Hello,

We are a start-up that supplies observation equipment to army units, and we need a surveillance hexacopter with a two-lens camera, thermal and daylight. A reconnaissance platoon has agreed to fly the first ten this summer. After that we expect to sell 50 a year.

It should fly 15 minutes with 0.8 kg of payload on the camera cradle, because heavier camera heads will follow. They have the usual 1/4-20 foot and are built to balance. The camera must turn 320 degrees each way and look from 90 degrees down to 30 up, at 90 degrees a second, with a steady picture. The thermal lens must be covered in transport.

The craft travels ready to fly on a trailer deck, so it may be 1.6 m across the rotor tips and 500 mm high. Without payload it may weigh 7.5 kg, so that one soldier can lift it off. It lands on stubble at up to 0.5 m/s and needs 30 mm of free height under the camera, wherever that points. Light rain and dust are normal. It should be sand-coloured, with no bright metal showing.

It must take the packs we already own: 22.2 V, 16 Ah, 180 x 74 x 65 mm, 1.9 kg. A soldier in gloves should change one in two minutes without tools. Our ground station works on 2.4 GHz for control, 5.8 GHz for video and 915 MHz for telemetry.

We aim at a build cost of 9,000 euros each, thermal camera included. The builder is a small precision machine shop with two fitters, and there is no money for moulds or press tools.

Regards,
Head of Product

The designer's answer:

**What the craft has to lift and survive**

I size for the limits: 7.5 kg plus 0.8 kg of payload is 8.3 kg, or 81 N. My own mass estimate is 6.3 kg, so 7.1 kg or 70 N with payload. I count the 0.8 kg on top of the first camera, which is on the safe side.

At 0.5 m/s the loaded craft brings ½ x 7.1 x 0.5² = 0.89 J to the ground, 0.30 J for each of three legs. A leg that gives about 6 mm then meets 2 x 0.30 / 0.006, close to 100 N. My load case is 94 N up at a wheel, about 4 g on everything above.

**Rotors that fill the trailer**

Propeller size decides the flying time. A 400 mm propeller has 0.126 m² of disc. Hovering at 7.1 kg takes 430 W in ideal air, and about 34 A at 22.2 V if 57 % of the power arrives. At 8.3 kg it is 43 A. With 80 % of the pack used, 12.8 Ah lasts 18 minutes. A 300 mm propeller needs a third more current, 57 A, and falls to 13 minutes. A 500 mm one on a 550 mm motor radius uses up the whole 1.6 m. So I take 400 mm propellers on a 500 mm radius: 1,400 mm over the tips and 100 mm between neighbours.

Each rotor is to give 27 N at 6,000 rpm for 0.56 N m. Six give 162 N, twice the weight at the limit. The bought 5010 outrunners are rated at 0.45 N m steady and 0.75 peak. Hover needs 0.24 N m, so full thrust is only for short climbs. Each motor has a potted 40 A speed controller.

**Arms held at two places**

The arms are carbon tubes, 20 mm outside. At the end of the root sleeve, 400 mm from the motor, thrust gives 27 x 400 / 259 mm³ = 42 MPa. Stiffness sets the diameter, not strength. An aluminium tube of that size would weigh 78 g instead of 44, or 200 g more on six arms.

An aluminium spigot enters the milled hub, and two M4 screws hold the arm 31.5 mm further out. They clamp on a tapped bush that runs through the tube, so they can't crush the carbon.

At the motor, two aluminium clamps grip the tube and carry the motor ring. The nylon pod around them carries no thrust. The fluted ring is also the heat sink.

**Legs that bend, and feet that roll**

Retracting legs would clear the camera's view, but they need actuators and joints that the cost aim doesn't allow. I use three fixed legs of 5 mm carbon rod, 40 degrees below level, each braced to its two neighbouring arms. At the lower end of the brace junction a landing gives 72 N x 96 mm / 12.3 mm³ = 562 MPa, which a pultruded rod can bear. An 8 mm rod would see less stress, but being 6.6 times as stiff it would pass 2.6 times the force into braces and hub.

The legs spread as they bend. Each foot therefore has a wheel in the plane of its leg, which rolls outward instead of catching.

The legs put the arms 224 mm above the ground. The tilt axis is 121 mm lower, and the furthest point of the camera, the flap's hinge, reaches 62 mm below that axis when it looks straight down. That leaves 40 mm.

**A pack that goes in through the roof**

The pack lies lengthwise on a sheet tray, under two straps and between padded stops. The hatch opening is 84 mm wide, 5 mm more than the pack at each side. The hatch hooks in at the nose and closes with one thumb screw at the tail. One keyed anti-spark plug connects the pack.

The compass must stand away from battery currents, so it sits on a raked mast some 120 mm from pack and leads. This makes the craft 433 mm high.

**Pan without gears, tilt with them**

Half a degree of gear play moves the picture 0.9 m at 100 m. The pan axis therefore has a frameless motor straight on a hollow neck. Cradle, camera and payload have about 0.003 kg m² about this axis. Reaching 90 degrees a second in 0.1 s takes 0.05 N m, and the motor gives 0.25 steady. A slip ring on top of the neck lets it turn 320 degrees each way without winding up a cable. Two 6800 bearings carry the neck, and their housing stands on four silicone dampers.

Tilt differs: a head that is slightly out of balance loads the motor all the time. At 1.2 kg and 20 mm off the axis that is 0.24 N m, nearly all that the pan motor can hold, and a 50 mm motor has no room in the camera. A geared servo, 23 x 34 x 20 mm, gives 0.33 N m steady and 1 N m stalled. It drives through an Oldham coupler without play. The servo's own backlash remains, and a gyro beside the cameras lets the controller work against it.

A 2.5 mm sheet yoke carries the camera. At 4 g each side takes 23 N, and at the edge of the neck this gives 23 x 70.5 / 18.75 mm³ = 86 MPa. The stud's hole leaves only 9.9 mm of width: 23 x 76.5 / 10.3 mm³ = 171 MPa at its middle if neck and nut lend no support, and 5052-H32 surely bears only about 160.

**Keeping rain and knocks off the optics**

The camera's halves meet on a lip inside the seam. The thermal lens has a flap that covers it in transport and folds back flat on the housing for flight. A spring pin holds it by friction. The daylight lens has no cover, but sits 3 mm behind its rim.

**Fifty a year without moulds**

Dome, pods, camera halves and other shells are sintered from PA12. A mould would have only 50 domes or 300 pods a year to pay for it. Sintering also allows the dome's shelves, sockets and bosses in one piece, with walls of 1.6 mm. Fits such as the leg's bore are drilled afterwards. Flat metal pieces are laser-cut 5052, 6061 or 7075 sheet. Hub and clamps are milled, and most round pieces turned. Motors, controllers, propellers, radios, cameras, servo, slip ring, carbon and bearings are bought, which also serves the summer date.

Paint and dyed coats go on before assembly. The pan neck's shaft, threads and bearing seats are masked, and so are arms and legs where they are clamped or bonded. The neck's threaded end stands 1.5 mm out of the yoke nut, and is painted grey there once the nut is tight. Paint 0.03 mm thick adds 0.06 mm to their diameter, and clamps and brace junctions, bored 0.1 mm larger, still slide over it.

**Leads and the order of work**

Two power leads and a signal pair run inside each arm, entering from the deck through a grommet. The motor ring closes the pod, so the drives go on only after these leads are drawn in and plugged. One ring-shaped board around the pan motor feeds the six arms, each behind its fuse.

The order is hub and arms, deck and board, drives, pan axis, tray and dome, legs, cradle and camera, battery, and propellers last. The dome comes off by four screws once its leads are unplugged and the battery socket is unscrewed and slid out of its notch. The cradle comes out by four screws and a plug. A broken leg is cut off and its two brace screws undone; its socket is then unscrewed with the stub.

**Check against the brief**

- Across the tips: met, 1,400 mm. Height: met, 433 mm.
- Mass: 6.3 kg by estimate, to be weighed.
- Flying time with payload: to be tested. Fifteen minutes allows a mean of 51 A, against 34 A in hover.
- Payload of 0.8 kg: met for thrust, and for tilt if the head balances within about 25 mm. The yoke isn't shown to hold: before release it must be thickened, or the grip of neck and nut worked out. The 1/4-20 screw is there, but heads that bring only a foot are missed: the tilt servo and the gyro sit in the first camera, so a later head needs its own servo, dog and gyro. Before release the servo must move onto the cradle and turn the tray itself, and the gyro onto the tray, both sealed against rain and wired independently of the camera, so that any head with a foot can be tilted and held steady; the cradle's balance and its clearance from the legs have to be worked out.
- Pan and tilt range: met, with the flap folded back. Half open, it can touch the legs. Only friction keeps it folded, so it needs a catch.
- Speed with payload and steady picture: to be tested.
- Free height under the camera: met, 40 mm, with the flap folded back. Left half open, the flap reaches the ground when the camera looks straight down.
- Landing at 0.5 m/s: missed at the stud, and to be tested for the rod. The rod holds by calculation when the three wheels share the blow, but on rough stubble one may take more. The stud at the leg's root, 3.8 mm at its relief, can't bear the bending alone: 4,000 N mm / 5.4 mm³ = 740 MPa. It relies on its shoulder staying tight. Before release the stud must be made thicker, to bear one wheel's worst blow without that help; its size has to be worked out, and socket and hub may grow with it. These legs won't survive a free fall, and 13 mm of drop already brings 0.5 m/s. Shocks on the trailer and when it is set down by hand aren't worked out; they must be, and rod and stud sized for them.
- Thermal lens covered: met against knocks; a slit of up to 0.5 mm at the flap's edge can let dust in. The 1 mm chamfer on its inner edge, which opens it, must go.
- Rain and dust: to be tested. Dome, hatch and camera are sealed, and the deck's vents open downward.
- Sand colour without bright metal: met. Dome, pods, motor rims, camera, arms and legs are sand. Bare ribs, motor rings and pan neck would shine, so the aluminium that shows has a dyed coat, grey or black. Steel doesn't take it, so trunnions, axles and outside screws and nuts are blackened.
- Pack: met for size and voltage, but each pack must be given this craft's plug and a band with a finger loop. The buyer has yet to agree, and to confirm 127 A for full thrust. Change in two minutes with gloves: to be tested; it needs no tools.
- Radio bands: met, 2.4 GHz control, 5.8 GHz video and 915 MHz telemetry. The ground station's protocols have to be asked for.
- Cost: not costed. Sintered shells, fixed legs, stock carbon and bought drives serve it. Parts and hours must be priced before release.
- Ten this summer, then 50 a year: not shown; delivery times and the two fitters' hours have to be worked out.

One weakness is outside the list: a leg crosses the picture at three bearings when the camera looks level, so the pilot must turn the craft. Whether that will do is still a question to the buyer; if not, the legs must retract.

The changes called for before release are not in the model yet: it still has the 3.8 mm stud, the 2.5 mm yoke, the chamfered flap without a catch, and the tilt servo and gyro in the camera.

design.py (build123d, millimetres) builds the pieces and their assembly, and ends with product, the parts list, where each made piece names the folder of its shop programs. Its other words: bodies: what moves as one, the first standing still; joins: how the copies of a body hold; joints: a tree, each at 0 in the pose drawn; after: joints that move first; holds_by: the pair that keeps a setting, or hand, or load; stops: copies that meet at the end of a range; cables: drawn only; order: each copy with the way it comes from, and how far; show: about six seconds of the product at work; yearly: how many are made in a year; spec: the ratings, loads, sizes and flows of such a product; drives: what moves each axis; tools: tool points with their payload; balances: it walks, flies, swims or balances. Part 1 of 4:

FILE: design.py
"""Surveillance hexacopter with a two-lens camera on a pan and tilt cradle."""

from functools import cache
from math import atan, cos, degrees, hypot, pi, radians, sin, sqrt, tan

from build123d import *


# Heights count from the plane of the arms, and radii from the pan axis. The camera looks along -y.

# Arms and hub
MOTOR_RADIUS = 500
ARM_ANGLES = [-90 + 60 * k for k in range(6)]
TUBE_D, TUBE_BORE = 20, 18.1  # an 18 mm bore, abraded for bonding
TUBE_FROM, TUBE_TO = 30.5, 537
HUB_LOW, HUB_TOP = -8, 12
HUB_CORE, HUB_WEB, HUB_LUG = 30, 40.5, 65  # to a slot's floor, to the flat between two arms, to a lug's end
HUB_SLOT, HUB_OVER_LUGS, HUB_CORNER = 24.3, 31, 3.2
HUB_BORE = 27
BOSS_D, BOSS_TIP_D, BOSS_LOW = 35, 28, -18
BOSS_BORE, BOSS_TOP = 24.6, 4
SPIGOT_D, SPIGOT_FROM = 10, 16
SLEEVE_D, SLEEVE_BORE, SLEEVE_FLOOR, SLEEVE_TO = 18, 14.5, 68, 100
TIP_SLEEVE_LENGTH, TIP_SLEEVE_WALL = 76, 1
BOLT_RADIUS, BOLT_HOLE, BOLT_SINK = 54.5, 4.2, 9.2
CROSS_D, CROSS_L = 8, TUBE_D + 0.2  # tapped bush through tube and sleeve: the arm screws clamp on it, not on the carbon
RIB_FROM, RIB_TO, RIB_HEIGHT, RIB_T, RIB_CORNER = 33.5, 125, 17, 2, 3
RIB_HOLE, RIB_PITCH = 10.5, 20
RIB_HOLES = [BOLT_RADIUS + RIB_PITCH * k for k in (1, 2, 3)]
WIRE_RADIUS, WIRE_HOLE = 80, 9  # where the leads enter each arm
POD_HOLES, POD_HOLE = (-13, 13), 10  # leads out of the tube, cooling air into it
BUSH_BORE, BUSH_L, BUSH_FLANGE = 7.6, 4.5, 11.4  # lines the holes that leads pass, and lets their bullet plugs through one by one

# Pods and rotors
POD_R, POD_WALL, POD_BLEND = 45.5, 1.6, 3.5
POD_KEEL, POD_KEEL_R, POD_FLANK = -14, 17, 38
POD_SHOULDER, POD_TOP, POD_TOP_R = 35.5, 38.5, 40
POD_BULKHEAD_TOP, POD_POCKET_TOP = 13, -2
RING_D, RING_LOW, RING_TOP = 72, 37, 59.5
RING_FLOOR, RING_THREAD, RING_PITCH, RING_THREAD_LOW, RING_EYE = 40, 68, 1, 53.5, 12
RING_WINDOW, RING_WINDOW_RADIUS = POD_HOLE, 23
FLUTES, FLUTE_D, FLUTE_DEPTH, FLUTE_LOW, FLUTE_TOP = 30, 6, 1, 42.5, 56.5
RIM_D, RIM_TOP = 77, 65.5
RIM_BORE, RIM_LOW = 65, 54.5  # a driver passes inside the rim to the ring screws
RIM_PIN, RIM_PIN_RADIUS, RIM_PIN_DEPTH = 2, 34.5, 3  # for a pin spanner
SEAT_X, SEAT_T, SEAT_R, SEAT_POST, SEAT_HOLES, SEAT_DEPTH = 30.5, 6, 12, 17, 11, 8  # clamps under the motor ring
SEAT_EAR, SEAT_EAR_TOP, SEAT_PINCH, SEAT_SLIT, SEAT_SLIT_Z = 17, 12, 13.5, 1.5, 6.5
SEAT_SCREW_L, SEAT_SCREW_FREE, SEAT_SCREW_EYE = 30, 15, 5.7  # M3: its tip locks a clamp to the tube, its head locates the ring
CLAMP_BORE, LEAD_IN = TUBE_D + 0.1, 0.4  # a clamp slides over the tube until it is pinched
POD_SCREWS = [(0, -31), (0, 31)]
SEAT_SCREWS = [(x, y) for x in (-SEAT_X, SEAT_X) for y in (-SEAT_HOLES / 2, SEAT_HOLES / 2)]
MOTOR_D, MOTOR_H, MOTOR_BASE, MOTOR_STATOR, MOTOR_SHAFT, MOTOR_SEAT = 57, 27, 49, 50, 4, 18  # 5010 outrunner
MOTOR_SCREWS = [(12.5, 0), (0, 12.5), (-12.5, 0), (0, -12.5)]  # the 25 mm cross of such motors
MOTOR_BEARING_D, MOTOR_BEARING_W, MOTOR_BEARINGS = 11, 4, (2, 17.5)
ESC_L, ESC_W, ESC_PLATE, ESC_H, ESC_PAD = 44, 22, 2, 9, 0.5
ESC_SCREWS = [(-19.5, 0), (19.5, 0)]
PROP_HUB_D, PROP_HUB_H, PROP_PITCH, PROP_CAMBER = 22, 7, 137, 0.04  # 27 N at 6000 rpm, for 0.56 N m
PROP_SCREWS = [(0, -6), (0, 6)]  # 4 mm pilot and two M3 at 12 mm
PROP_PLATE_D, PROP_PLATE_T = 20, 1.5
BLADE = [(4, 17, 8.5, 4.6, 2.6), (30, 30, 13.5, 4.2, 6.1), (56, 46, 21, 3.2, 6.2), (82, 46, 20, 2.8, 5.7), (108, 43, 17.5, 2.5, 5.7),  # radius, chord, leading edge, thickness, height
         (134, 39, 15.5, 2.2, 6.2), (160, 34.5, 14.2, 2, 7), (186, 30, 13.5, 1.7, 7.8)]
BLADE_TIP = [BLADE[-1], (192, 27.5, 13.4, 1.6, 8), (197, 20, 12.5, 1.4, 8.4), (200, 9, 10, 1, 8.9)]

# Landing gear; a place on a leg counts from where its axis leaves the hub's underside
LEG_ANGLES = [60, 180, 300]
LEG_ROOT, LEG_SLOPE, LEG_REACH, LEG_D = 36, 40, 306, 5
SOCKET_D, SOCKET_MOUTH = 8, 17
SOCKET_FLATS, SOCKET_FLATS_FROM = 7, 9  # for a spanner
SOCKET_SEAT, SOCKET_STUD, SOCKET_DEPTH, SOCKET_SPOT, SOCKET_TAP, SOCKET_DRILL = -5, 7, 14, 8.6, 8.5, 10
WHEEL_D, TYRE_CORD, WHEEL_RIM_BORE, WHEEL_W, WHEEL_HUB, SPOKES, SPOKE_W, SPOKE_T, WHEEL_PLAY = 38, 5, 25.4, 6.2, 8, 8, 1.8, 3.6, 0.4
TYRE_STRETCH = 0.6  # the groove's root over the bore of the O-ring 28 x 5, on diameter
AXLE_D, AXLE_GROOVE, CLIP_T = 3, 2.3, 0.6  # groove for DIN 6799 2.3
FORK_GAP, FORK_W, FORK_PRONG, FORK_NOSE, FORK_CROWN, FORK_SHOULDER = 6.8, 10.4, 5.6, 3.5, 20, 22.5
FORK_FLOOR, FORK_MOUTH, FORK_SLEEVE, FORK_EYE = 24, 34, 6.4, AXLE_D + 0.1  # a sleeve joins fork and rod
CLAMP_RADIUS, CLAMP_W, CLAMP_EAR, CLAMP_EARS_H, CLAMP_SLIT, CLAMP_SCREW = 274, 9, 21.5, 6.4, 2, 17.5
CLAMP_R, CLAMP_OFFSET = 12.5, 0.5  # the band is thickest at the ears, where a thinner one would bend before it grips
BRACE_W, BRACE_T, BRACE_TAB, BRACE_BEND, BRACE_SHORT = 7, 2, 7, 50, 7
BRACE_R = 4 * BRACE_T  # inside the bend, which hard sheet needs
JUNCTION_D, JUNCTION_L, JUNCTION_REACH, JUNCTION_WALL = 7.6, 21, 19, 1.1  # pockets take the braces' ends
BOND, PRESS, BEARING_GRIP = 0.1, 0.02, 0.01  # on diameter: room for adhesive, grip of a press fit and of a bearing's N7 seat
PRINT_PLAY = 0.5  # across an opening that stays as sintered

# Deck and dome
DECK_T, DECK_FLAT, DECK_CORNER = 2, 90, 6
DECK_TOP = HUB_TOP + DECK_T
DECK_SCREW_RADIUS, GROMMET_HOLE = 22, 10
CORNER_ANGLES = [60, 120, 240, 300]
DAMPER_RADIUS, POST_RADIUS, DOME_SCREW_RADIUS = 33, 52, 82
VENT_RADII, VENT_L, VENT_W = (61, 67), 14, 2.5
DOME_WALL, DOME_FOOT, DOME_MOUTH, GASKET_T = 1.6, 15, 79, 1.5
HULL_ROWS = [(DOME_FOOT, 87, 16, 0), (28, 95, 26, 1), (58, 97.5, 30, 5.5), (98, 90, 30, 9)]  # height, to the flats, corner, lean
CAB_ROWS = [(27, 49, -92, 99, 16), (44, 55, -112, 143, 16), (76, 58, -119.5, 181, 16), (124, 55, -106, 181, 16)]  # height, half width, nose, tail, corner
HULL_EDGE, CAB_EDGE, DOME_BLEND = 22, 11, 6
ROOF, COAMING_TOP = 121.5, 125.5  # a rim round the opening keeps rain out
HATCH_W, HATCH_FROM, HATCH_TO, HATCH_CORNER, HATCH_GAP = 84, -80, 159, 5, 0.4  # the opening, and the gap under the hatch's skirt
SEAL_T, SEAL_FITTED, SEAL_H = 1.5, 1, 3  # foam tape round the rim
HOOK_W, HOOK_Y, HOOK_T, HOOK_REACH, TAB_W, TAB_T, HATCH_SCREW_Y = 16, -91, 2.4, 3, 28, 2, 170.5  # the hatch hooks in at the nose, and has a thumb screw at the tail
TOWER_AT, TOWER_D, TOWER_TOP, WHIP_TOP = (-75, 40), 33, 127, 170
TOWER_LOW, TOWER_SPIGOT, TOWER_BORE, TOWER_SCREWS = 98, 8, 21, (95, 135)
SHELF_TOP, SHELF_T, SHELF_RIB, NOSE_SHELF = 72.5, 2, 18, -104
PLUG, PLUG_Y, PLUG_PITCH, PLUG_DEPTH, PLUG_SCREWS, SOCKET_BELOW, SOCKET_ABOVE = (34, 16, 14), 131, 15, 12, (-21, 21), 10, 6
BUTTON_X, BUTTON_Y, BUTTON_Z, BUTTON_D, BUTTON_PANEL = 22, 190, 100, 12, 5  # safety button on the left of the tail, power button on the right
DIPOLE, DIPOLE_NOSE, DIPOLE_TAIL = (40, 8, 1), (23, -110), (38, 140)  # a pair at each end, clear of deck and battery
MAST, MAST_AT, MAST_RAKE, MAST_L, MAST_SOCKET, MAST_WELL = (9, 14), (63, 140, 94), 30, 120, 18, 12

# Under the dome
BOARD_T, BOARD_BORE, BOARD_D, SPACER_H, POST_H = 2, 80, 136, 6, 25
BOARD_Z = DECK_TOP + SPACER_H
ARM_SOCKET_RADIUS, ARM_SOCKET_PITCH, SIGNAL_SOCKET = 60, 7.2, (60.5, -12.3)  # XT60; the signal socket lies beside it
BOARD_SOCKETS = {"plus": (-36.5, 42.5), "minus": (-63.2, 0), "controller": (-31, -53.5), "gimbal": (62, -1), "video": (53, -6.5), "receiver": (53, 6.5), "button": (43.5, 44.5)}
SHELF_SHEET, CARRIER_W, CARRIER_L, WING_SPAN, WING_L, STOP_W, STOP_H = 1.5, 74, 136, 156, 84, 24, 16
CARRIER_Z = BOARD_Z + BOARD_T + POST_H
CARRIER_TOP = CARRIER_Z + SHELF_SHEET
CARRIER_SLOT_X, CARRIER_SLOT_L, CARRIER_SLOT_W, CARRIER_EYE = 42.5, 44, 8, 16
BATTERY, BATTERY_FRONT, BATTERY_PAD = (74, 180, 65), -76, 4
BATTERY_REAR = BATTERY_FRONT + BATTERY[1]
REAR_STOP, REAR_STOP_X = BATTERY_REAR + BATTERY_PAD + 1, 30
BATTERY_Z = CARRIER_TOP + BATTERY_PAD
STRAP_Y, STRAP_W, STRAP_T, STRAP_SLOT_X, STRAP_SLOT = 57, 16, 1.2, 20, (2.5, 17.5)
HANDLE = (64, 6.5)  # the battery's finger loop, lying flat
CONTROLLER, CONTROLLER_X, SOFT_MOUNT = (38, 55, 15), -59, (10, 10, 3)
MODULE_X, MODULE_W, MODULE_H, MODULE_SCREWS = 64.5, 27, 10, (-9, 9)
MODULES = {"video": (-30, 22), "gimbal": (0, 34), "receiver": (30, 18)}  # middle and length along y
WINDOW_W, WINDOWS = 7, {"controller": (CONTROLLER_X, 0, 22), **{name: (MODULE_X, MODULES[name][0], length) for name, length in (("video", 9), ("gimbal", 16), ("receiver", 9))}}  # a plug passes each
SOCKET_SUNK = 4
GNSS_D, GNSS_H = 36, 11

# Pan axis
NECK_D, NECK_TOP, NECK_LOW, STEM_D, NECK_SLOT, NECK_SLOT_TOP = 32, -20, -38, 12, 6, -27
SHAFT_D, SHAFT_BORE, SHAFT_TOP, SHAFT_FLOOR, SHAFT_THREAD_LOW, FINE_PITCH = 10, 6, 34, -26, 27, 0.75
STUD_D, STUD_L, STUD_FLATS = 8, 8, 6.6
NECK_WAY, NECK_WAY_SLOPE, NECK_WAY_Z, NECK_WAY_DEPTH = 5, 30, -22, 6.5  # the cable's way out of the bore
NECK_SPOT, NECK_SPOT_ALONG = NECK_SLOT, 7  # spot face in the slot's floor, square to that way: the drill starts on it, and the socket seats on it
NANO_SOCKET, NANO_PLUG, NANO_NOSE = (5, 14), (4.8, 14), (3.5, 4)  # the cradle cable's socket, from and to along that way; its plug, across and long
KEY_W, KEY_L, KEY_Z, KEY_DEPTH = 2, 8, 22.3, 1.2  # DIN 6885 key
PAN_BEARING, PAN_BEARINGS = (10, 19, 5), (-16, 12.8)  # 6800
BEARING_SLIDE = 0.02  # on diameter: play of the lower pan bearing in its G7 seat
WAVE_D, WAVE_BORE, WAVE_T, WAVE_FITTED, WAVES = 18.6, 15.3, 0.25, 1, 3  # wave washer for a 19 mm bearing, 1.9 high when free and 25 N as fitted
PAN_TUBE_D, PAN_LOW, PAN_CUP_LOW, PAN_FLOOR, PAN_CUP_D, PAN_TOP = 23, -17, 16.3, 17.8, 54, 36
DAMPER_D, DAMPER_H, DAMPER_DEPTH, PAN_FLANGE_D, PAN_FLANGE_T = 8, 8, 8, 75, 3
PAN_FLANGE = DECK_TOP + DAMPER_H
STATOR_D, STATOR_BORE, STATOR_H, STATOR_Z, COIL_H, PAN_ROTOR_BORE, AIR_GAP = 50, 35, 8, 22.5, 4, 26, 0.6  # frameless motor
ROTOR_LOW, ROTOR_TOP, ROTOR_NUT = STATOR_Z - 2, STATOR_Z + STATOR_H + 2, 28
COVER_IN, COVER_TOP, COVER_EAR = 37.5, 39.5, 3
ENCODER_RING, ENCODER_READER = (33, 2), (35, 25, 2.2)  # 0.8 apart
COVER_LEADS = [(19.5, 8), (19.5, -8), (15.5, 0)]  # phases, Hall sensors, encoder
SLIP_D, SLIP_LOW, SLIP_TOP, SLIP_FLANGE, SLIP_SCREW_RADIUS = 12.5, 35, 47.5, 24, 9.5

# Cradle; in the camera and its tray, heights count from the tilt axis
TILT_DROP = 121
YOKE_T, YOKE_W, YOKE_TOP, YOKE_FLAT, YOKE_HALF, YOKE_SLOPE, YOKE_BELOW = 2.5, 18, -50, 16.5, 84, 33, 12
YOKE_BACK = [(0, YOKE_TOP), (YOKE_FLAT, YOKE_TOP), (YOKE_HALF, YOKE_TOP - (YOKE_HALF - YOKE_FLAT) * tan(radians(YOKE_SLOPE))), (YOKE_HALF, -TILT_DROP - YOKE_BELOW)]
TRAY_T, TRAY_LOW, TRAY_FLAT, TRAY_HALF, TRAY_FRONT, TRAY_REAR, TRAY_CHEEK = 1.5, -39.5, 74, 80.5, -33, 31, 20
TRAY_BACK = [(0, TRAY_LOW), (TRAY_FLAT, TRAY_LOW), (TRAY_HALF, TRAY_LOW + TRAY_HALF - TRAY_FLAT), (TRAY_HALF, TRAY_CHEEK / 2)]
TRAY_SLOTS, TRAY_PITCH, TRAY_SLOT_W, TRAY_RAIL, TRAY_EYE = 8, 18.5, 9, 9, 12
TILT_BEARING = (8, 16, 5)  # 688
BLOCK_T, BLOCK_LOW, BLOCK_EYE, BLOCK_SCREWS = 6, -18, 13.5, [(-5.5, -13.5), (5.5, -13.5)]
TRUNNION_FLANGE, TRUNNION_FLANGE_T, TRUNNION_SCREWS = 18, 1.5, (-7.1, 7.1)  # stands proud of the yoke, so that the cradle comes out by four screws
TRUNNION_PILOT = 10
SERVO_FACE, SERVO, SERVO_AXIS, HORN_D, HORN_T = 60, (23, 34, 20), 9.5, 16, 3
SERVO_SCREWS, DOG_SCREWS = [(y, z) for y in (-7.5, 21.5) for z in (-8, 8)], (-6, 6)
DOG_D, DOG_T, DOG_BOSS, DOG_FLOOR = 16.5, 1.5, 8, 3.1
# Dog, coupler and trunnion form an Oldham coupling, which takes up 0.8 mm of offset between servo and tilt axis; the acetal coupler grips both tongues, so it has no play
TONGUE_T, TONGUE_L, TONGUE_GAP, TONGUE_LEAD, COUPLER_D, COUPLER_WEB, COUPLER_EYE = 2.5, 2.5, 0.3, 0.4, 12, 1.4, 14
DOG_H, COUPLER_SLOT = DOG_FLOOR + TONGUE_L, TONGUE_T - 2 * PRESS
COUPLER_FROM, COUPLER_L = SERVO_FACE + HORN_T + DOG_FLOOR + TONGUE_GAP, 2 * TONGUE_L + COUPLER_WEB
TONGUE_TO = COUPLER_FROM + COUPLER_L + TONGUE_GAP
TONGUE_FROM = TONGUE_TO - TONGUE_L

# Camera
CAMERA_FRONT, CAMERA_REAR, CAMERA_WALL, CAMERA_EDGE = -44, 28, 2, 6
CAMERA_LOW = -31
CAMERA_FACE = [(-64, CAMERA_LOW, 8), (72, CAMERA_LOW, 20), (72, 22, 10), (-40, 22, 10), (-64, 9, 8)]
CAMERA_FACET = (-46, 29)  # where the left end leaves the front, and its angle
HUMP_HALF, HUMP_FRONT, HUMP_REAR = 31, -47, 8
BOX_X, BOX_Y, BOX_TOP, CABLE_AT, CABLE_D = -72.5, (-8, 24), 6, (-66.8, 15.5), 4
RELIEF_HOLE, RELIEF_D, RELIEF_SEAT = 6, 7.4, BOX_TOP + 1  # the cable's strain relief; the cradle plug passes its hole
LIP_T, LIP_H = 1.2, 1.5  # inside the seam
HEELS, HEEL_T, HEEL_LOW = [(-60, -14), (-3, 46)], 2.5, -41  # two strips that hook over the tray's rear edge
THERMAL_X, THERMAL_BEZEL, THERMAL_NECK, THERMAL_GLASS, THERMAL_NOSE = -16, 51, 44, 38, -54
DAY_X, DAY_BEZEL, DAY_BARREL, DAY_NECK, DAY_GLASS, DAY_NOSE = 37, 36, 31, 29, 25, -56
THERMAL_SEAT, DAY_SEAT, BEZEL_REAR, GLASS_T = -45, -51, -40, 3
GERMANIUM, CROWN_GLASS = 4, 1.52  # refractive indices
VENT_AT, VENT_D = (38, -20), 5
FOOT_AT, FOOT_PLATE, FOOT_SCREW, FOOT_HEAD = (1.5 * TRAY_PITCH, 12), (32, 18, 1.5), 6.35, (12, 4)  # 1/4-20 camera foot
CASE_SCREWS, CASE_SCREW_Z, CASE_HOLE = [(-42, 20), (22, 20), (15.5, -35), (62.5, -35)], 4.5, 3.1  # M2.5 in ISO 273 coarse holes: the lip alone locates the top
BRACKET_T, BRACKET_Z, BRACKET_X, BRACKET_Y, BRACKET_SCREWS = 1.5, -21.5, -33, (-11, 10), [(6, 0), (32, 19), (54.5, -16)]
THERMAL_CORE, DAY_CORE, CORE_INSET = 30, 24, 4
THERMAL_OPTICS, DAY_OPTICS = (24, 26, 50), (10, 16, 25)  # depth of the case, barrel's diameter, length in all
CAMERA_BOARD, CAMERA_BOARD_T, CAMERA_BOARD_AT, CAMERA_BOARD_HOLES = (25, 32), 1.6, (-46.5, 0, -24), [(-9, -12.5), (9, 12.5)]
CAMERA_SOCKETS = {"cradle": (-5, 12), "thermal": (8, 6), "day": (8, 0), "gyro": (7.5, -6), "servo": (7, -12)}
GYRO, GYRO_AT = (14, 14, 4), (18, -3)  # on the bracket that carries both cameras
HINGE_R, HINGE_L, LUG_W, LUG_LOW = 3, 24, 13, 26.5
HINGE_PIN, HINGE_PIN_WALL, HINGE_PIN_SLOT = 2.04, 0.4, 0.3  # ISO 8752 spring pin, 2.3 across when free
HINGE_EYE, HINGE_DRILL = 1.96, 2  # sintered small, then drilled
FLAP_W, FLAP_L, FLAP_T, FLAP_CORNER, FLAP_OPEN = 44, 56, 8, 12, 92
FLAP_RIM, FLAP_RECESS, FLAP_GROOVE, FLAP_GROOVE_AT = 3, 2.5, (1, 0.6), 2
HINGE_Y, HINGE_Z, FLAP_MOST = THERMAL_NOSE - FLAP_T + HINGE_R, HUMP_HALF + HINGE_R, 270  # the hinge stands forward, so that the flap folds flat on the housing for flight

INSERT_D, INSERT_L, INSERT_BOSS, HATCH_INSERT_D = 3.5, 4, 7.5, 4  # heat-set inserts: M2.5, and M3 for the hatch
CLEAR = {2: 2.3, 2.5: 2.8, 3: 3.3}
SINK = {2: 4.6, 2.5: 5.7, 3: 6.8}

ARM_Z = WHEEL_D / 2 - HUB_LOW + LEG_REACH * sin(radians(LEG_SLOPE))
UP, DOWN = (Align.CENTER, Align.CENTER, Align.MIN), (Align.CENTER, Align.CENTER, Align.MAX)


def polar(radius, angle):
    return radius * cos(radians(angle)), radius * sin(radians(angle))


def facing(at, way):
    """The place whose z axis points that way."""
    return Plane(at, z_dir=way).location


def point(d):
    """Length of a twist drill's point."""
    return d / 2 / tan(radians(59))


def outline(corners):
    """A face through corners (x, y) and rounded corners (x, y, radius)."""
    face = Face(Wire.make_polygon([c[:2] for c in corners]))
    for x, y, radius in (c for c in corners if len(c) > 2):
        face = face.fillet_2d(radius, [face.vertices().sort_by_distance((x, y, 0))[0]])
    return face if face.normal_at().Z > 0 else -face


def turned(profile):
    """A body of revolution about z through corners (radius, z)."""
    with BuildPart() as body:
        with BuildSketch(Plane.XZ):
            add(outline(profile))
        revolve(axis=Axis.Z)
    return body.part


def drilled(d, depth):
    """The room of a blind hole that goes down from z = 0."""
    return turned([(0, 0), (d / 2, 0), (d / 2, -depth), (0, -depth - point(d))])


def folded(back, t, side):
    """Section of a sheet that is bent alike to both sides, at a radius of t; back is one half of its outer face, from the middle."""
    outer = [Vector(-x, z) for x, z in back[:0:-1]] + [Vector(x, z) for x, z in back[1:]]
    normals = [(b - a).normalized().rotate(Axis.Z, 90 * side) for a, b in zip(outer, outer[1:])]
    pairs = zip([normals[0], *normals], [*normals, normals[-1]])
    inner = [p + (m + n) * (t / (1 + m.dot(n))) for p, (m, n) in zip(outer, pairs)]
    bent = lambda line, r: [(p.X, p.Y, r) if 0 < k < len(line) - 1 else (p.X, p.Y) for k, p in enumerate(line)]
    return outline(bent(outer, 2 * t) + bent(inner, t)[::-1])


def upstand(width, height, t):
    """A tab that leaves its sheet along x at the origin and is bent up at a radius of t."""
    with BuildPart() as tab:
        with BuildSketch(Plane.XZ):
            with BuildLine():
                RadiusArc((0, 0), (2 * t, 2 * t), -2 * t)
                Polyline((2 * t, 2 * t), (2 * t, height), (t, height), (t, 2 * t))
                RadiusArc((t, 2 * t), (0, t), t)
                Line((0, t), (0, 0))
            make_face()
        extrude(amount=width / 2, both=True)
    return tab.part


# Hub and arms

def hub_corners(angle=0):
    """The hub's outline from one flat between two arms to the next."""
    lug, slot = HUB_OVER_LUGS / 2, HUB_SLOT / 2
    root = (HUB_WEB - lug * sin(radians(30))) / cos(radians(30))
    half = [(root, -lug, HUB_CORNER), (HUB_LUG, -lug, 1), (HUB_LUG, -slot, 1), (HUB_CORE, -slot, HUB_CORNER)]
    c, s = polar(1, angle)
    return [(x * c - y * s, x * s + y * c, r) for x, y, r in half + [(x, -y, r) for x, y, r in half[::-1]]]


def on_leg(angle, along):
    """A place on a leg's axis: z points down the leg, y along the wheel's axle."""
    return Rot(0, 0, angle) * Pos(LEG_ROOT, 0, HUB_LOW) * Rot(0, 90 + LEG_SLOPE, 0) * Pos(0, 0, along)


def make_hub():
    with BuildPart() as hub:
        with BuildSketch(Plane.XY.offset(HUB_LOW)):
            add(outline([c for a in ARM_ANGLES for c in hub_corners(a)]))
            Circle(HUB_BORE / 2, mode=Mode.SUBTRACT)
        extrude(amount=HUB_TOP - HUB_LOW)
        with Locations(*[facing((0, 0, 0), (*polar(1, a), 0)) for a in ARM_ANGLES]):
            Cylinder(SPIGOT_D / 2, HUB_CORE, align=UP, mode=Mode.SUBTRACT)
        with Locations(*[Rot(0, 0, a) * facing((BOLT_RADIUS, s * HUB_OVER_LUGS / 2, 0), (0, s, 0)) for a in ARM_ANGLES for s in (-1, 1)]):
            CounterSinkHole(BOLT_HOLE / 2, BOLT_SINK / 2, 5, 90)
        with Locations(*[(*polar(DECK_SCREW_RADIUS, a), HUB_TOP) for a in ARM_ANGLES]):
            Hole(1.25, HUB_TOP)  # M2.5, through to the spigot's bore
        with Locations(*[(*polar(DAMPER_RADIUS, a), HUB_TOP) for a in CORNER_ANGLES]):
            add(drilled(3, DAMPER_DEPTH), mode=Mode.SUBTRACT)  # M3
        with Locations(*[on_leg(a, SOCKET_SEAT) for a in LEG_ANGLES]):
            Cylinder(SOCKET_SPOT / 2, 15, align=UP, mode=Mode.SUBTRACT)
            add(drilled(LEG_D, SOCKET_DRILL), mode=Mode.SUBTRACT)  # M5
    return hub.part


BOSS_SPIGOT = (HUB_BORE - BOND / 2) / 2
HUB_BOSS = [(BOSS_BORE / 2, BOSS_TOP), (BOSS_SPIGOT - 0.3, BOSS_TOP), (BOSS_SPIGOT, BOSS_TOP - 0.8), (BOSS_SPIGOT, HUB_LOW), (BOSS_D / 2, HUB_LOW),
            (BOSS_D / 2, HUB_LOW - 1), (BOSS_TIP_D / 2, BOSS_LOW), (BOSS_BORE / 2, BOSS_LOW)]


def make_hub_boss():
    """Its bore stops the pan housing from swaying further than the dampers bear."""
    return turned(HUB_BOSS)


def make_rib():
    with BuildPart() as rib:
        with BuildSketch():
            add(outline([(RIB_FROM, -RIB_HEIGHT / 2, 1), (RIB_TO, -RIB_HEIGHT / 2, RIB_CORNER), (RIB_TO, RIB_HEIGHT / 2, RIB_CORNER), (RIB_FROM, RIB_HEIGHT / 2, 1)]))
        extrude(amount=RIB_T)
        with Locations(*[(x, 0) for x in RIB_HOLES]):
            Hole(RIB_HOLE / 2)
        with Locations((BOLT_RADIUS, 0)):
            Hole(BOLT_HOLE / 2)
    return rib.part


# Tube and sleeves lie along z, with -x on top.
TIP_HOLES = [(MOTOR_RADIUS + x, POD_HOLE) for x in POD_HOLES] + [(MOTOR_RADIUS + x, 3.1) for x in (-SEAT_X, SEAT_X)]


def make_arm_tube():
    with BuildPart() as tube:
        add(turned([(TUBE_BORE / 2, TUBE_FROM), (TUBE_D / 2, TUBE_FROM), (TUBE_D / 2, TUBE_TO - 2 * LEAD_IN), (TUBE_D / 2 - LEAD_IN, TUBE_TO), (TUBE_BORE / 2, TUBE_TO)]))
        for z, d in [(WIRE_RADIUS, WIRE_HOLE), *TIP_HOLES]:
            with Locations(facing((0, 0, z), (-1, 0, 0))):
                Cylinder(d / 2, TUBE_D, align=UP, mode=Mode.SUBTRACT)
        with Locations(facing((0, 0, BOLT_RADIUS), (0, 1, 0))):
            Cylinder(CROSS_D / 2, 2 * TUBE_D, mode=Mode.SUBTRACT)
    return tube.part


SPIGOT_R = SPIGOT_D / 2 - 0.015
ROOT_SLEEVE = [(0, SLEEVE_FLOOR - point(SLEEVE_BORE)), (SLEEVE_BORE / 2, SLEEVE_FLOOR), (SLEEVE_BORE / 2, SLEEVE_TO), (SLEEVE_D / 2 - 0.5, SLEEVE_TO), (SLEEVE_D / 2, SLEEVE_TO - 0.5),
               (SLEEVE_D / 2, HUB_CORE + 0.4), (SLEEVE_D / 2 - 0.4, HUB_CORE), (SPIGOT_R, HUB_CORE), (SPIGOT_R, SPIGOT_FROM + 0.8), (SPIGOT_R - 0.8, SPIGOT_FROM), (0, SPIGOT_FROM)]


def make_root_sleeve():
    with BuildPart() as sleeve:
        add(turned(ROOT_SLEEVE))
        with Locations(facing((0, 0, WIRE_RADIUS), (-1, 0, 0))):
            Cylinder(WIRE_HOLE / 2, TUBE_D, align=UP, mode=Mode.SUBTRACT)
        with Locations(facing((0, 0, BOLT_RADIUS), (0, 1, 0))):
            Cylinder(CROSS_D / 2, 2 * TUBE_D, mode=Mode.SUBTRACT)
    return sleeve.part


CROSS_R = (CROSS_D - BOND / 2) / 2
CROSS_BUSH = [(2, CROSS_L), (CROSS_R - LEAD_IN, CROSS_L), (CROSS_R, CROSS_L - LEAD_IN), (CROSS_R, LEAD_IN), (CROSS_R - LEAD_IN, 0), (2, 0)]  # M4 through


def make_cross_bush():
    return turned(CROSS_BUSH)


def make_tip_sleeve():
    with BuildPart() as sleeve:
        with BuildSketch(Plane.XY.offset(TUBE_TO)):
            Circle(SLEEVE_D / 2)
            Circle(SLEEVE_D / 2 - TIP_SLEEVE_WALL, mode=Mode.SUBTRACT)
        extrude(amount=-TIP_SLEEVE_LENGTH)
        for z, d in TIP_HOLES:
            with Locations(facing((0, 0, z), (-1, 0, 0))):
                Cylinder(d / 2, TUBE_D, align=UP, mode=Mode.SUBTRACT)
    return sleeve.part


# Pods; x points out along the arm

def pod_body(inset):
    """A drum with two flanks that meet in a round keel."""
    slope, keel = radians(POD_FLANK), POD_KEEL_R - inset
    apex, wide = POD_KEEL + POD_KEEL_R - keel / sin(slope), 1.5 * POD_R
    with BuildPart() as body:
        with BuildSketch(Plane.YZ):
            add(outline([(0, apex, keel), (wide, apex + wide / tan(slope)), (-wide, apex + wide / tan(slope))]))
        extrude(amount=wide, both=True)
        add(turned([(0, apex), (POD_R - inset, apex), (POD_R - inset, POD_SHOULDER - inset / 2), (POD_TOP_R - inset / 4, POD_TOP - inset), (0, POD_TOP - inset)]).rotate(Axis.Z, 20), mode=Mode.INTERSECT)
        fillet([e for e in body.edges() if e.geom_type in (GeomType.ELLIPSE, GeomType.BSPLINE)], POD_BLEND - inset)
    return body.part


def make_pod():
    pocket = (SEAT_T + PRINT_PLAY) / 2
    with BuildPart() as room:
        add(pod_body(POD_WALL))
        for s in (-1, 1):
            with Locations((s * (SEAT_X + pocket + 10), 0, POD_BULKHEAD_TOP), (s * (SEAT_X - pocket - POD_WALL + 10), 0, POD_POCKET_TOP)):
                Box(20, 2 * POD_R, 40, align=DOWN, mode=Mode.SUBTRACT)  # collar round the tube, and a saddle inside it
            with BuildSketch(Plane.YZ.offset(s * SEAT_X)):  # pocket that holds a seat clamp upright while the pod slides on
                add(outline(SEAT_CLAMP))
                offset(amount=PRINT_PLAY / 2)
            extrude(amount=pocket, both=True)
        with Locations((0, 0, RING_LOW - 2)):
            Cylinder(RING_D / 2 + 0.25, 10, align=UP)
        with Locations(*[(x, y, RING_LOW) for x, y in POD_SCREWS]):
            Cylinder(INSERT_BOSS / 2, 35, align=DOWN, mode=Mode.SUBTRACT)
    with BuildPart() as pod:
        add(pod_body(0))
        add(room.part, mode=Mode.SUBTRACT)
        Cylinder((TUBE_D + PRINT_PLAY) / 2, 3 * POD_R, rotation=(0, 90, 0), mode=Mode.SUBTRACT)
        with Locations(*[(x, y, RING_LOW) for x, y in POD_SCREWS]):
            Cylinder(INSERT_D / 2, 6.5, align=DOWN, mode=Mode.SUBTRACT)
    return pod.part


SEAT_KEEL = -SEAT_R / sin(radians(POD_FLANK))
SEAT_CLAMP = [(0, SEAT_KEEL, SEAT_R - 0.01), (SEAT_EAR, SEAT_KEEL + SEAT_EAR / tan(radians(POD_FLANK)), 3), (SEAT_EAR, SEAT_EAR_TOP, 1), (SEAT_POST / 2, SEAT_EAR_TOP, 2.2), (SEAT_POST / 2, RING_LOW),
              (-SEAT_POST / 2, RING_LOW), (-SEAT_POST / 2, SEAT_EAR_TOP, 6), (-SEAT_R - 0.5, 4, 6), (-SEAT_R - 0.5, SEAT_KEEL + (SEAT_R + 0.5) / tan(radians(POD_FLANK)), 6)]


def clamp_bore(width):
    """The room of a clamp's bore along z, with a lead-in at each face."""
    r, z = CLAMP_BORE / 2, width / 2
    return turned([(0, z), (r + LEAD_IN, z), (r, z - LEAD_IN), (r, LEAD_IN - z), (r + LEAD_IN, -z), (0, -z)])


def make_seat_clamp():
    """The tube runs along z; y points up to the motor ring."""
    with BuildPart() as clamp:
        with BuildSketch():
            add(outline(SEAT_CLAMP))
            with Locations((0, SEAT_SLIT_Z)):
                Rectangle(2 * SEAT_EAR, SEAT_SLIT, align=(Align.MIN, Align.CENTER), mode=Mode.SUBTRACT)
        extrude(amount=SEAT_T / 2, both=True)
        add(clamp_bore(SEAT_T), mode=Mode.SUBTRACT)
        with Locations(*[facing((s * SEAT_HOLES / 2, RING_LOW, 0), (0, 1, 0)) for s in (-1, 1)]):
            add(drilled(2.5, SEAT_DEPTH), mode=Mode.SUBTRACT)  # M2.5
        with Locations(facing((0, RING_LOW, 0), (0, 1, 0))):
            Cylinder(CLEAR[3] / 2, SEAT_SCREW_FREE, align=DOWN, mode=Mode.SUBTRACT)
            Cylinder(1.5, RING_LOW, align=DOWN, mode=Mode.SUBTRACT)  # M3
        with Locations(facing((SEAT_PINCH, SEAT_EAR_TOP, 0), (0, 1, 0))):
            Cylinder(CLEAR[2.5] / 2, SEAT_EAR_TOP - SEAT_SLIT_Z, align=DOWN, mode=Mode.SUBTRACT)
            Cylinder(1.25, 25, align=DOWN, mode=Mode.SUBTRACT)  # M2.5
    return clamp.part


RING_BORE, RING_RELIEF = RING_THREAD - RING_PITCH, (RING_THREAD / 2 + 0.2, RING_THREAD_LOW - 2, RING_THREAD_LOW)
MOTOR_RING = [(RING_EYE / 2, RING_FLOOR), (RING_BORE / 2, RING_FLOOR), (RING_BORE / 2, RING_RELIEF[1]), RING_RELIEF[:2], RING_RELIEF[::2], (RING_THREAD / 2, RING_THREAD_LOW), (RING_THREAD / 2, RING_TOP),
              (RING_D / 2, RING_TOP), (RING_D / 2, RING_LOW + 0.5), (RING_D / 2 - 0.5, RING_LOW), (RING_EYE / 2, RING_LOW)]
RING_WINDOWS = [polar(RING_WINDOW_RADIUS, 45 + 90 * k) for k in range(4)]
FLUTE_RADIUS = RING_D / 2 - FLUTE_DEPTH + FLUTE_D / 2


def make_motor_ring():
    with BuildPart() as ring:
        add(turned(MOTOR_RING))
        with Locations((0, 0, FLUTE_LOW)):
            with PolarLocations(FLUTE_RADIUS, FLUTES):
                Cylinder(FLUTE_D / 2, FLUTE_TOP - FLUTE_LOW, align=UP, mode=Mode.SUBTRACT)
        for places, d in ((RING_WINDOWS, RING_WINDOW), (SEAT_SCREWS + POD_SCREWS, CLEAR[2.5]), (ESC_SCREWS, 2), ([(-SEAT_X, 0), (SEAT_X, 0)], SEAT_SCREW_EYE)):
            with Locations(*[(x, y, RING_FLOOR) for x, y in places]):
                Cylinder(d / 2, RING_FLOOR - RING_LOW, align=DOWN, mode=Mode.SUBTRACT)
        with Locations(*[facing((x, y, RING_LOW), (0, 0, -1)) for x, y in MOTOR_SCREWS]):
            CounterSinkHole(CLEAR[3] / 2, SINK[3] / 2, RING_FLOOR - RING_LOW, 90)
    return ring.part


RIM_RELIEF = (RING_THREAD / 2 - 0.65, RING_TOP - 1.5, RING_TOP)
MOTOR_RIM = [(RIM_BORE / 2, RIM_TOP), (RIM_D / 2, RIM_TOP, 3), (RIM_D / 2, RING_TOP, 2), RIM_RELIEF[::2], RIM_RELIEF[:2], (RING_THREAD / 2, RIM_RELIEF[1]), (RING_THREAD / 2, RIM_LOW + 0.7),
             (RING_THREAD / 2 - 0.7, RIM_LOW), (RIM_BORE / 2, RIM_LOW)]
RIM_PINS = [(x, 0, RIM_TOP) for x in (-RIM_PIN_RADIUS, RIM_PIN_RADIUS)]


def make_motor_rim():
    with BuildPart() as rim:
        add(turned(MOTOR_RIM))
        with Locations(*RIM_PINS):
            add(drilled(RIM_PIN, RIM_PIN_DEPTH), mode=Mode.SUBTRACT)
    return rim.part


def make_cable_bush():
    r = (POD_HOLE - BOND) / 2
    return turned([(BUSH_BORE / 2, -BUSH_L), (r - 0.4, -BUSH_L), (r, 0.6 - BUSH_L), (r, 0), (BUSH_FLANGE / 2, 0), (BUSH_FLANGE / 2, 1, 0.4), (BUSH_BORE / 2, 1, 0.4)])


def make_motor_base():
    low, high = MOTOR_BEARINGS
    with BuildPart() as base:
        with BuildSketch():
            Circle(MOTOR_BASE / 2)
            with PolarLocations(MOTOR_BASE / 2, 4, 45):
                Circle(8.3, mode=Mode.SUBTRACT)  # open between the four arms
        extrude(amount=4)
        Cylinder(10, high + MOTOR_BEARING_W, align=UP)  # bearing tube that carries the stator
        Cylinder(MOTOR_BEARING_D / 2 - 1, MOTOR_H, align=UP, mode=Mode.SUBTRACT)
        for z, h in ((0, low + MOTOR_BEARING_W), (high, MOTOR_BEARING_W)):
            with Locations((0, 0, z)):
                Cylinder(MOTOR_BEARING_D / 2, h, align=UP, mode=Mode.SUBTRACT)
        with Locations(*MOTOR_SCREWS):
            Cylinder(1.5, 4, align=UP, mode=Mode.SUBTRACT)
    return base.part


def make_motor_stator():
    with BuildPart() as stator:
        with Locations((0, 0, 13.5)):
            Cylinder(MOTOR_STATOR / 2, 10)  # the steel teeth's tips
            Cylinder(MOTOR_STATOR / 2 - 1, 17)  # the coils stand out above and below
            Cylinder(10, MOTOR_H, mode=Mode.SUBTRACT)
            with PolarLocations(21, 12):
                Box(15, 2, MOTOR_H, mode=Mode.SUBTRACT)  # between 12 coils
    return stator.part


def make_motor_bearing():
    return turned([(MOTOR_SHAFT / 2 + 0.02, 0), (MOTOR_BEARING_D / 2, 0), (MOTOR_BEARING_D / 2, MOTOR_BEARING_W), (MOTOR_SHAFT / 2 + 0.02, MOTOR_BEARING_W)])


def make_motor_bell():
    shaft, clip, hub, top = MOTOR_SHAFT / 2, MOTOR_BEARINGS[0] - 0.1, MOTOR_BEARINGS[1] + MOTOR_BEARING_W + 0.1, MOTOR_H - 1
    with BuildPart() as bell:
        add(turned([(0, 0.5), (shaft, 0.5), (shaft, clip - 0.6), (3.5, clip - 0.6), (3.5, clip), (shaft, clip), (shaft, hub), (3, hub), (3, hub + 0.5), (MOTOR_SEAT / 2, hub + 0.5),  # shaft with its circlip, hub
                    (MOTOR_SEAT / 2, top - 1.5), (MOTOR_STATOR / 2 + 0.25, top - 1.5), (MOTOR_STATOR / 2 + 0.25, 4.5), (MOTOR_D / 2, 4.5), (MOTOR_D / 2, top - 0.6), (MOTOR_D / 2 - 0.6, top),  # ring with the magnets
                    (MOTOR_SEAT / 2, top), (MOTOR_SEAT / 2, MOTOR_H), (shaft, MOTOR_H), (shaft, MOTOR_H + 4.6), (shaft - 0.4, MOTOR_H + 5), (0, MOTOR_H + 5)]))
        with BuildSketch(Plane.XY.offset(top - 1.5)):
            with PolarLocations(17.3, 6, 30):
                RectangleRounded(14, 11, 2)  # air windows between six spokes
        extrude(amount=1.5, mode=Mode.SUBTRACT)
        with Locations(*[(x, y, MOTOR_H) for x, y in PROP_SCREWS]):
            Cylinder(1.5, 4.4, align=DOWN, mode=Mode.SUBTRACT)
    return bell.part


def make_speed_controller():
    with BuildPart() as unit:
        Box(ESC_L, ESC_W, ESC_PLATE, align=DOWN)  # heat spreader
        Box(ESC_L - 11, ESC_W, ESC_H - 3, align=DOWN)  # transistors and board
        with Locations((2, 0, 3 - ESC_H)):
            with GridLocations(7, 9, 3, 2):
                Box(5, 6, 1, align=DOWN)
        with Locations((POD_HOLES[0], 0, 3 - ESC_H)):
            Box(6, 14, 3, align=DOWN)  # sockets for two 3.5 mm bullets and the signal plug
        with Locations(*ESC_SCREWS):
            Hole(CLEAR[2] / 2)
    return unit.part


def make_thermal_pad():
    with BuildPart() as pad:
        Box(ESC_L, ESC_W, ESC_PAD, align=DOWN)
        with Locations(*ESC_SCREWS):
            Hole(CLEAR[2] / 2)
    return pad.part


def blade_section(radius, chord, lead, thick, height):
    ease = min(1, radius / 30)  # pitch and camber ease off toward the hub
    angle, camber = degrees(atan(PROP_PITCH / (2 * pi * hypot(radius, 2 * PROP_HUB_D)))) * ease, PROP_CAMBER * chord * ease
    plane = Plane((radius, lead - chord / 2, height), x_dir=(0, *polar(1, angle)), z_dir=(1, 0, 0))
    back = [(0.5, 0), (0.42, 0.45), (0.15, 0.68), (-0.2, 0.5), (-0.5, 0)]
    face = [(-0.5, 0), (-0.2, -0.16), (0.15, -0.32), (0.42, -0.26), (0.5, 0)]
    return plane * Wire([Edge.make_spline([Vector(u * chord, v * thick + camber * (1 - 4 * u * u)) for u, v in side], parameters=[0, 0.15, 0.4, 0.7, 1] if side is back else [0, 0.3, 0.6, 0.85, 1]) for side in (back, face)])


@cache
def make_propeller_ccw():
    with BuildPart() as propeller:
        Cylinder(PROP_HUB_D / 2, PROP_HUB_H, align=UP, rotation=(0, 0, 90))
        with PolarLocations(0, 2):
            for rows in (BLADE, BLADE_TIP):
                add(Solid.make_loft([blade_section(*row) for row in rows]))
        with Locations((0, 0, PROP_HUB_H)):
            Cylinder(PROP_PLATE_D / 2 + 0.5, PROP_HUB_H, align=UP, mode=Mode.SUBTRACT)  # flat for the clamp plate
        Hole(MOTOR_SHAFT / 2 + 0.02)
        with Locations(*PROP_SCREWS):
            Hole(1.55)
    return propeller.part


def make_propeller_cw():
    with BuildPart() as propeller:  # every second rotor turns the other way, or the craft could not hold its heading
        add(make_propeller_ccw().mirror(Plane.XZ))
    return propeller.part


def make_propeller_plate():
    with BuildPart() as plate:
        Cylinder(PROP_PLATE_D / 2, PROP_PLATE_T, align=UP)
        with Locations(*PROP_SCREWS):
            Hole(CLEAR[3] / 2)
    return plate.part


# Landing gear

SOCKET_BORE, SOCKET_RELIEF = LEG_D + BOND, (LEG_D / 2 - 0.6, SOCKET_SEAT - 1.5, SOCKET_SEAT)
LEG_FROM, LEG_TO = SOCKET_MOUTH - SOCKET_DEPTH, LEG_REACH - FORK_FLOOR
LEG_SOCKET = [(0, LEG_FROM - point(SOCKET_BORE)), (SOCKET_BORE / 2, LEG_FROM), (SOCKET_BORE / 2, SOCKET_MOUTH), (SOCKET_D / 2 - 0.6, SOCKET_MOUTH), (SOCKET_D / 2, SOCKET_MOUTH - 2), (SOCKET_D / 2, SOCKET_SEAT),
              SOCKET_RELIEF[::2], SOCKET_RELIEF[:2], (LEG_D / 2, SOCKET_RELIEF[1]), (LEG_D / 2, SOCKET_SEAT - SOCKET_STUD + 0.6), (LEG_D / 2 - 0.6, SOCKET_SEAT - SOCKET_STUD), (0, SOCKET_SEAT - SOCKET_STUD)]


def make_leg_socket():
    """The leg is bonded in; a broken one is cut off, and its socket unscrewed with the stub."""
    with BuildPart() as socket:
        add(turned(LEG_SOCKET))
        with Locations(*[(0, s * (SOCKET_FLATS / 2 + 1), SOCKET_FLATS_FROM) for s in (-1, 1)]):
            Box(SOCKET_D, 2, SOCKET_MOUTH, align=UP, mode=Mode.SUBTRACT)
    return socket.part


def make_leg():
    with BuildPart() as leg:
        with Locations((0, 0, LEG_FROM)):
            Cylinder(LEG_D / 2, LEG_TO - LEG_FROM, align=UP)
    return leg.part


def brace_clamp_outline():
    with BuildSketch() as band:
        with Locations((CLAMP_OFFSET, 0)):
            Circle(CLAMP_R)
        Rectangle(CLAMP_EAR, CLAMP_EARS_H, align=(Align.MIN, Align.CENTER))
        fillet([v for v in band.vertices() if 0 < v.X < CLAMP_SCREW and abs(v.Y) > 1], 2.2)
        fillet(band.vertices().group_by(Axis.X)[-1], 0.8)
    return band.sketch.face()


def make_brace_clamp():
    """The tube runs along z, the screw along y."""
    with BuildPart() as clamp:
        with BuildSketch():
            add(brace_clamp_outline())
            Rectangle(2 * CLAMP_EAR, CLAMP_SLIT, align=(Align.MIN, Align.CENTER), mode=Mode.SUBTRACT)
        extrude(amount=CLAMP_W / 2, both=True)
        add(clamp_bore(CLAMP_W), mode=Mode.SUBTRACT)
        with Locations(facing((CLAMP_SCREW, 0, 0), (0, 1, 0))):
            Cylinder(CLEAR[2.5] / 2, 2 * CLAMP_EARS_H, mode=Mode.SUBTRACT)
    return clamp.part


# A brace hangs under its clamp's screw. Seen from a leg (x out, y across), both lie in planes that meet on the leg's axis.
BRACE_EYE = Vector(CLAMP_RADIUS, -CLAMP_SCREW, -CLAMP_EARS_H / 2 - BRACE_T).rotate(Axis.Z, 30)
BRACE_KNEE = Vector(0, -BRACE_TAB, -BRACE_R) + Vector(0, *polar(BRACE_R + BRACE_T / 2, 90 + BRACE_BEND))  # middle of the strip where its bend ends
BRACE_FALL = (BRACE_EYE.Y + BRACE_KNEE.Y) / cos(radians(BRACE_BEND))
JUNCTION_ALONG = (HUB_LOW - BRACE_EYE.Z - BRACE_KNEE.Z + BRACE_FALL * sin(radians(BRACE_BEND))) / sin(radians(LEG_SLOPE))
JUNCTION_AT = on_leg(0, JUNCTION_ALONG).position
BRACE_RUN = Vector(JUNCTION_AT.X - BRACE_EYE.X, -BRACE_FALL)  # from knee to leg, in the strip's plane

BRACE_WAY = (BRACE_EYE + BRACE_KNEE - JUNCTION_AT).normalized()
BRACE_HALF = BRACE_W / 2 * BRACE_FALL / BRACE_RUN.length


def brace_tip():
    """The two corners of the strip's lower end, from its knee."""
    way = BRACE_RUN.normalized()
    return [BRACE_RUN - way * BRACE_SHORT + way.rotate(Axis.Z, 90) * (s * BRACE_HALF) for s in (-1, 1)]


@cache
def make_brace_right():
    with BuildPart() as brace:
        with BuildSketch():
            Circle(BRACE_W / 2)
            Rectangle(BRACE_W, BRACE_TAB, align=(Align.CENTER, Align.MAX))
            Circle(CLEAR[2.5] / 2, mode=Mode.SUBTRACT)
        extrude(amount=BRACE_T)
        revolve(brace.faces().sort_by(Axis.Y)[0], Axis((0, -BRACE_TAB, -BRACE_R), (1, 0, 0)), BRACE_BEND)
        with BuildSketch(Plane(BRACE_KNEE, x_dir=(1, 0, 0), z_dir=(0, *polar(1, 90 + BRACE_BEND)))):
            add(outline([(BRACE_W / 2, 0), (-BRACE_W / 2, 0), *[(p.X, p.Y) for p in brace_tip()]]))
        extrude(amount=BRACE_T / 2, both=True)
    return brace.part


def make_brace_left():
    with BuildPart() as brace:
        add(make_brace_right().mirror(Plane.YZ))
    return brace.part


def make_junction():
    sockets = [Plane((0, 0, 0), x_dir=(0, -s * sin(radians(BRACE_BEND)), cos(radians(BRACE_BEND))), z_dir=(BRACE_WAY.X, s * BRACE_WAY.Y, BRACE_WAY.Z)) for s in (-1, 1)]
    with BuildPart() as junction:
        with BuildSketch(*sockets):
            RectangleRounded(BRACE_T + PRINT_PLAY + 2 * JUNCTION_WALL, 2 * BRACE_HALF + PRINT_PLAY + 2 * JUNCTION_WALL, 1)
        extrude(amount=JUNCTION_REACH)
        Cylinder(JUNCTION_D / 2, JUNCTION_L, rotation=(0, 90 + LEG_SLOPE, 0))
        Cylinder((LEG_D + BOND) / 2, 2 * JUNCTION_L, rotation=(0, 90 + LEG_SLOPE, 0), mode=Mode.SUBTRACT)
        with BuildSketch(*[p.offset(BRACE_SHORT) for p in sockets]):
            Rectangle(BRACE_T + PRINT_PLAY, 2 * BRACE_HALF + PRINT_PLAY)
        extrude(amount=JUNCTION_REACH, mode=Mode.SUBTRACT)
    return junction.part


FORK = [(0, FORK_NOSE), (FORK_W / 2 - 0.8, FORK_NOSE), (FORK_W / 2, FORK_NOSE - 0.8), (FORK_W / 2, -FORK_CROWN - 0.5), (FORK_SLEEVE / 2, -FORK_FLOOR), (FORK_SLEEVE / 2, 1.5 - FORK_MOUTH),
        (FORK_SLEEVE / 2 - 0.3, -FORK_MOUTH), (SOCKET_BORE / 2, -FORK_MOUTH), (SOCKET_BORE / 2, -FORK_FLOOR), (0, point(SOCKET_BORE) - FORK_FLOOR)]


def make_fork():
    """The axle lies along y at the origin; the leg comes from -z."""
    with BuildPart() as fork:
        add(turned(FORK))
        with BuildSketch(Plane.YZ):
            SlotOverall(2 * FORK_CROWN, FORK_GAP, rotation=90)
        extrude(amount=FORK_W, both=True, mode=Mode.SUBTRACT)
        with Locations(*[(s * (FORK_PRONG / 2 + 2), 0, -FORK_SHOULDER) for s in (-1, 1)]):
            Box(4, 2 * FORK_W, FORK_MOUTH, align=UP, mode=Mode.SUBTRACT)
        Cylinder(FORK_EYE / 2, 2 * FORK_W, rotation=(90, 0, 0), mode=Mode.SUBTRACT)
    return fork.part


TYRE_R = (WHEEL_D - TYRE_CORD) / 2


def make_wheel():
    with BuildPart() as wheel:
        Cylinder(TYRE_R - 0.8, WHEEL_W)
        Torus(TYRE_R + TYRE_STRETCH / 2, TYRE_CORD / 2, mode=Mode.SUBTRACT)
        Cylinder(WHEEL_RIM_BORE / 2, 2 * WHEEL_W, mode=Mode.SUBTRACT)
        with PolarLocations(WHEEL_RIM_BORE / 4 + 0.5, SPOKES):
            Box(WHEEL_RIM_BORE / 2, SPOKE_W, SPOKE_T)
        Cylinder(WHEEL_HUB / 2, WHEEL_W)
        Hole((AXLE_D + WHEEL_PLAY) / 2)
    return wheel.part


def make_tyre():
    with BuildPart() as tyre:
        Torus(TYRE_R, TYRE_CORD / 2)
    return tyre.part


AXLE_R, AXLE_SLOT = AXLE_D / 2 - 0.015, (AXLE_GROOVE / 2, FORK_W / 2 + 0.1, FORK_W / 2 + CLIP_T + 0.15)
AXLE = [(0, FORK_W / 2 + 1.8), (AXLE_R - 0.3, FORK_W / 2 + 1.8), (AXLE_R, FORK_W / 2 + 1.5), (AXLE_R, AXLE_SLOT[2]), AXLE_SLOT[::2], AXLE_SLOT[:2], (AXLE_R, AXLE_SLOT[1]), (AXLE_R, -FORK_W / 2),
        (2.5, -FORK_W / 2), (2.5, -FORK_W / 2 - 0.7), (2.2, -FORK_W / 2 - 1), (0, -FORK_W / 2 - 1)]


def make_axle():
    return turned(AXLE)


def make_axle_clip():
    with BuildPart() as clip:
        Cylinder(3, CLIP_T, align=UP)
        Hole(AXLE_GROOVE / 2)
        Box(6, AXLE_GROOVE - 0.3, 2, align=(Align.MIN, Align.CENTER, Align.CENTER), mode=Mode.SUBTRACT)
    return clip.part


# Deck and dome

def hexagon(flat, corner):
    """Corners of a rounded hexagon that points along the arms."""
    return [(*polar(flat / cos(radians(30)), a), corner) for a in ARM_ANGLES]


DOME_SCREWS = [polar(DOME_SCREW_RADIUS, a) for a in CORNER_ANGLES]
POSTS = [polar(POST_RADIUS, a) for a in CORNER_ANGLES]
DAMPERS = [polar(DAMPER_RADIUS, a) for a in CORNER_ANGLES]
DECK_SCREWS = [polar(DECK_SCREW_RADIUS, a) for a in ARM_ANGLES]
DECK_HOLES = [([(0, 0)], HUB_BORE), (DAMPERS + POSTS, CLEAR[3]), ([polar(WIRE_RADIUS, a) for a in ARM_ANGLES], GROMMET_HOLE)]


def make_deck():
    with BuildPart() as deck:
        with BuildSketch():
            add(outline(hexagon(DECK_FLAT, DECK_CORNER)))
            for places, d in DECK_HOLES:
                with Locations(*places):
                    Circle(d / 2, mode=Mode.SUBTRACT)
            for radius in VENT_RADII:
                with PolarLocations(radius, 6):
                    SlotOverall(VENT_L, VENT_W, rotation=90, mode=Mode.SUBTRACT)
        extrude(amount=DECK_T)
        with Locations(*[facing((x, y, 0), (0, 0, -1)) for x, y in DOME_SCREWS], *[(x, y, DECK_T) for x, y in DECK_SCREWS]):  # flush heads leave the pan housing 2.3 mm of travel
            CounterSinkHole(CLEAR[2.5] / 2, SINK[2.5] / 2, DECK_T, 90)
    return deck.part


def make_grommet():
    r = GROMMET_HOLE / 2
    bore, neck = BUSH_BORE / 2, WIRE_HOLE / 2 - 0.05  # the neck lines the hole in the tube
    return turned([(bore, -5.5), (neck, -5.5), (neck, -1.5), (r + 1.5, -1.5, 0.7), (r + 1.5, 0), (r, 0), (r, DECK_T), (r + 1.5, DECK_T), (r + 1.5, DECK_T + 1.5, 0.7), (bore, DECK_T + 1.5)])


def hull_section(z, flat, corner, lean, inset):
    return Pos(0, 0, z) * Rot(-lean, 0, 0) * outline(hexagon(flat - inset, corner - inset)).outer_wire()


def cab_section(z, half, nose, tail, corner, inset):
    x, r = half - inset, corner - inset
    return Pos(0, 0, z) * outline([(-x, nose + inset, r), (x, nose + inset, r), (x, tail - inset, r), (-x, tail - inset, r)]).outer_wire()


def swelling(section, rows, edge, wall):
    """A loft through four rows whose flat top has a round edge; with a wall, the room inside it."""
    body = Solid.make_loft([section(z + wall * rise, *sizes, wall * inset) for (z, *sizes), rise, inset in zip(rows, (1, 0.6, 0, -1), (1, 1.1, 1, 1))])
    return body.fillet(edge - wall, body.faces().filter_by(GeomType.PLANE).sort_by(Axis.Z)[-1].edges())


def hatch_ring(inner, outer):
    """A band round the roof's opening, between two distances from its edge."""
    with BuildSketch() as band:
        for more, mode in ((outer, Mode.ADD), (inner, Mode.SUBTRACT)):
            add(hatch_outline(more), mode=mode)
    return band.sketch


def hatch_outline(more):
    x, r = HATCH_W / 2 + more, HATCH_CORNER + more
    return outline([(-x, HATCH_FROM - more, r), (x, HATCH_FROM - more, r), (x, HATCH_TO + more, r), (-x, HATCH_TO + more, r)])


MAST_PLANE = Plane(MAST_AT, x_dir=(1, 0, 0), z_dir=(0, *polar(1, 90 - MAST_RAKE)))
MAST_BORE = [size - 2 * DOME_WALL for size in MAST]
BUTTONS = [facing((x, BUTTON_Y, BUTTON_Z), (0, 1, 0)) for x in (-BUTTON_X, BUTTON_X)]
FORWARD, REARWARD = (Align.CENTER, Align.MAX, Align.MAX), (Align.CENTER, Align.MIN, Align.MAX)
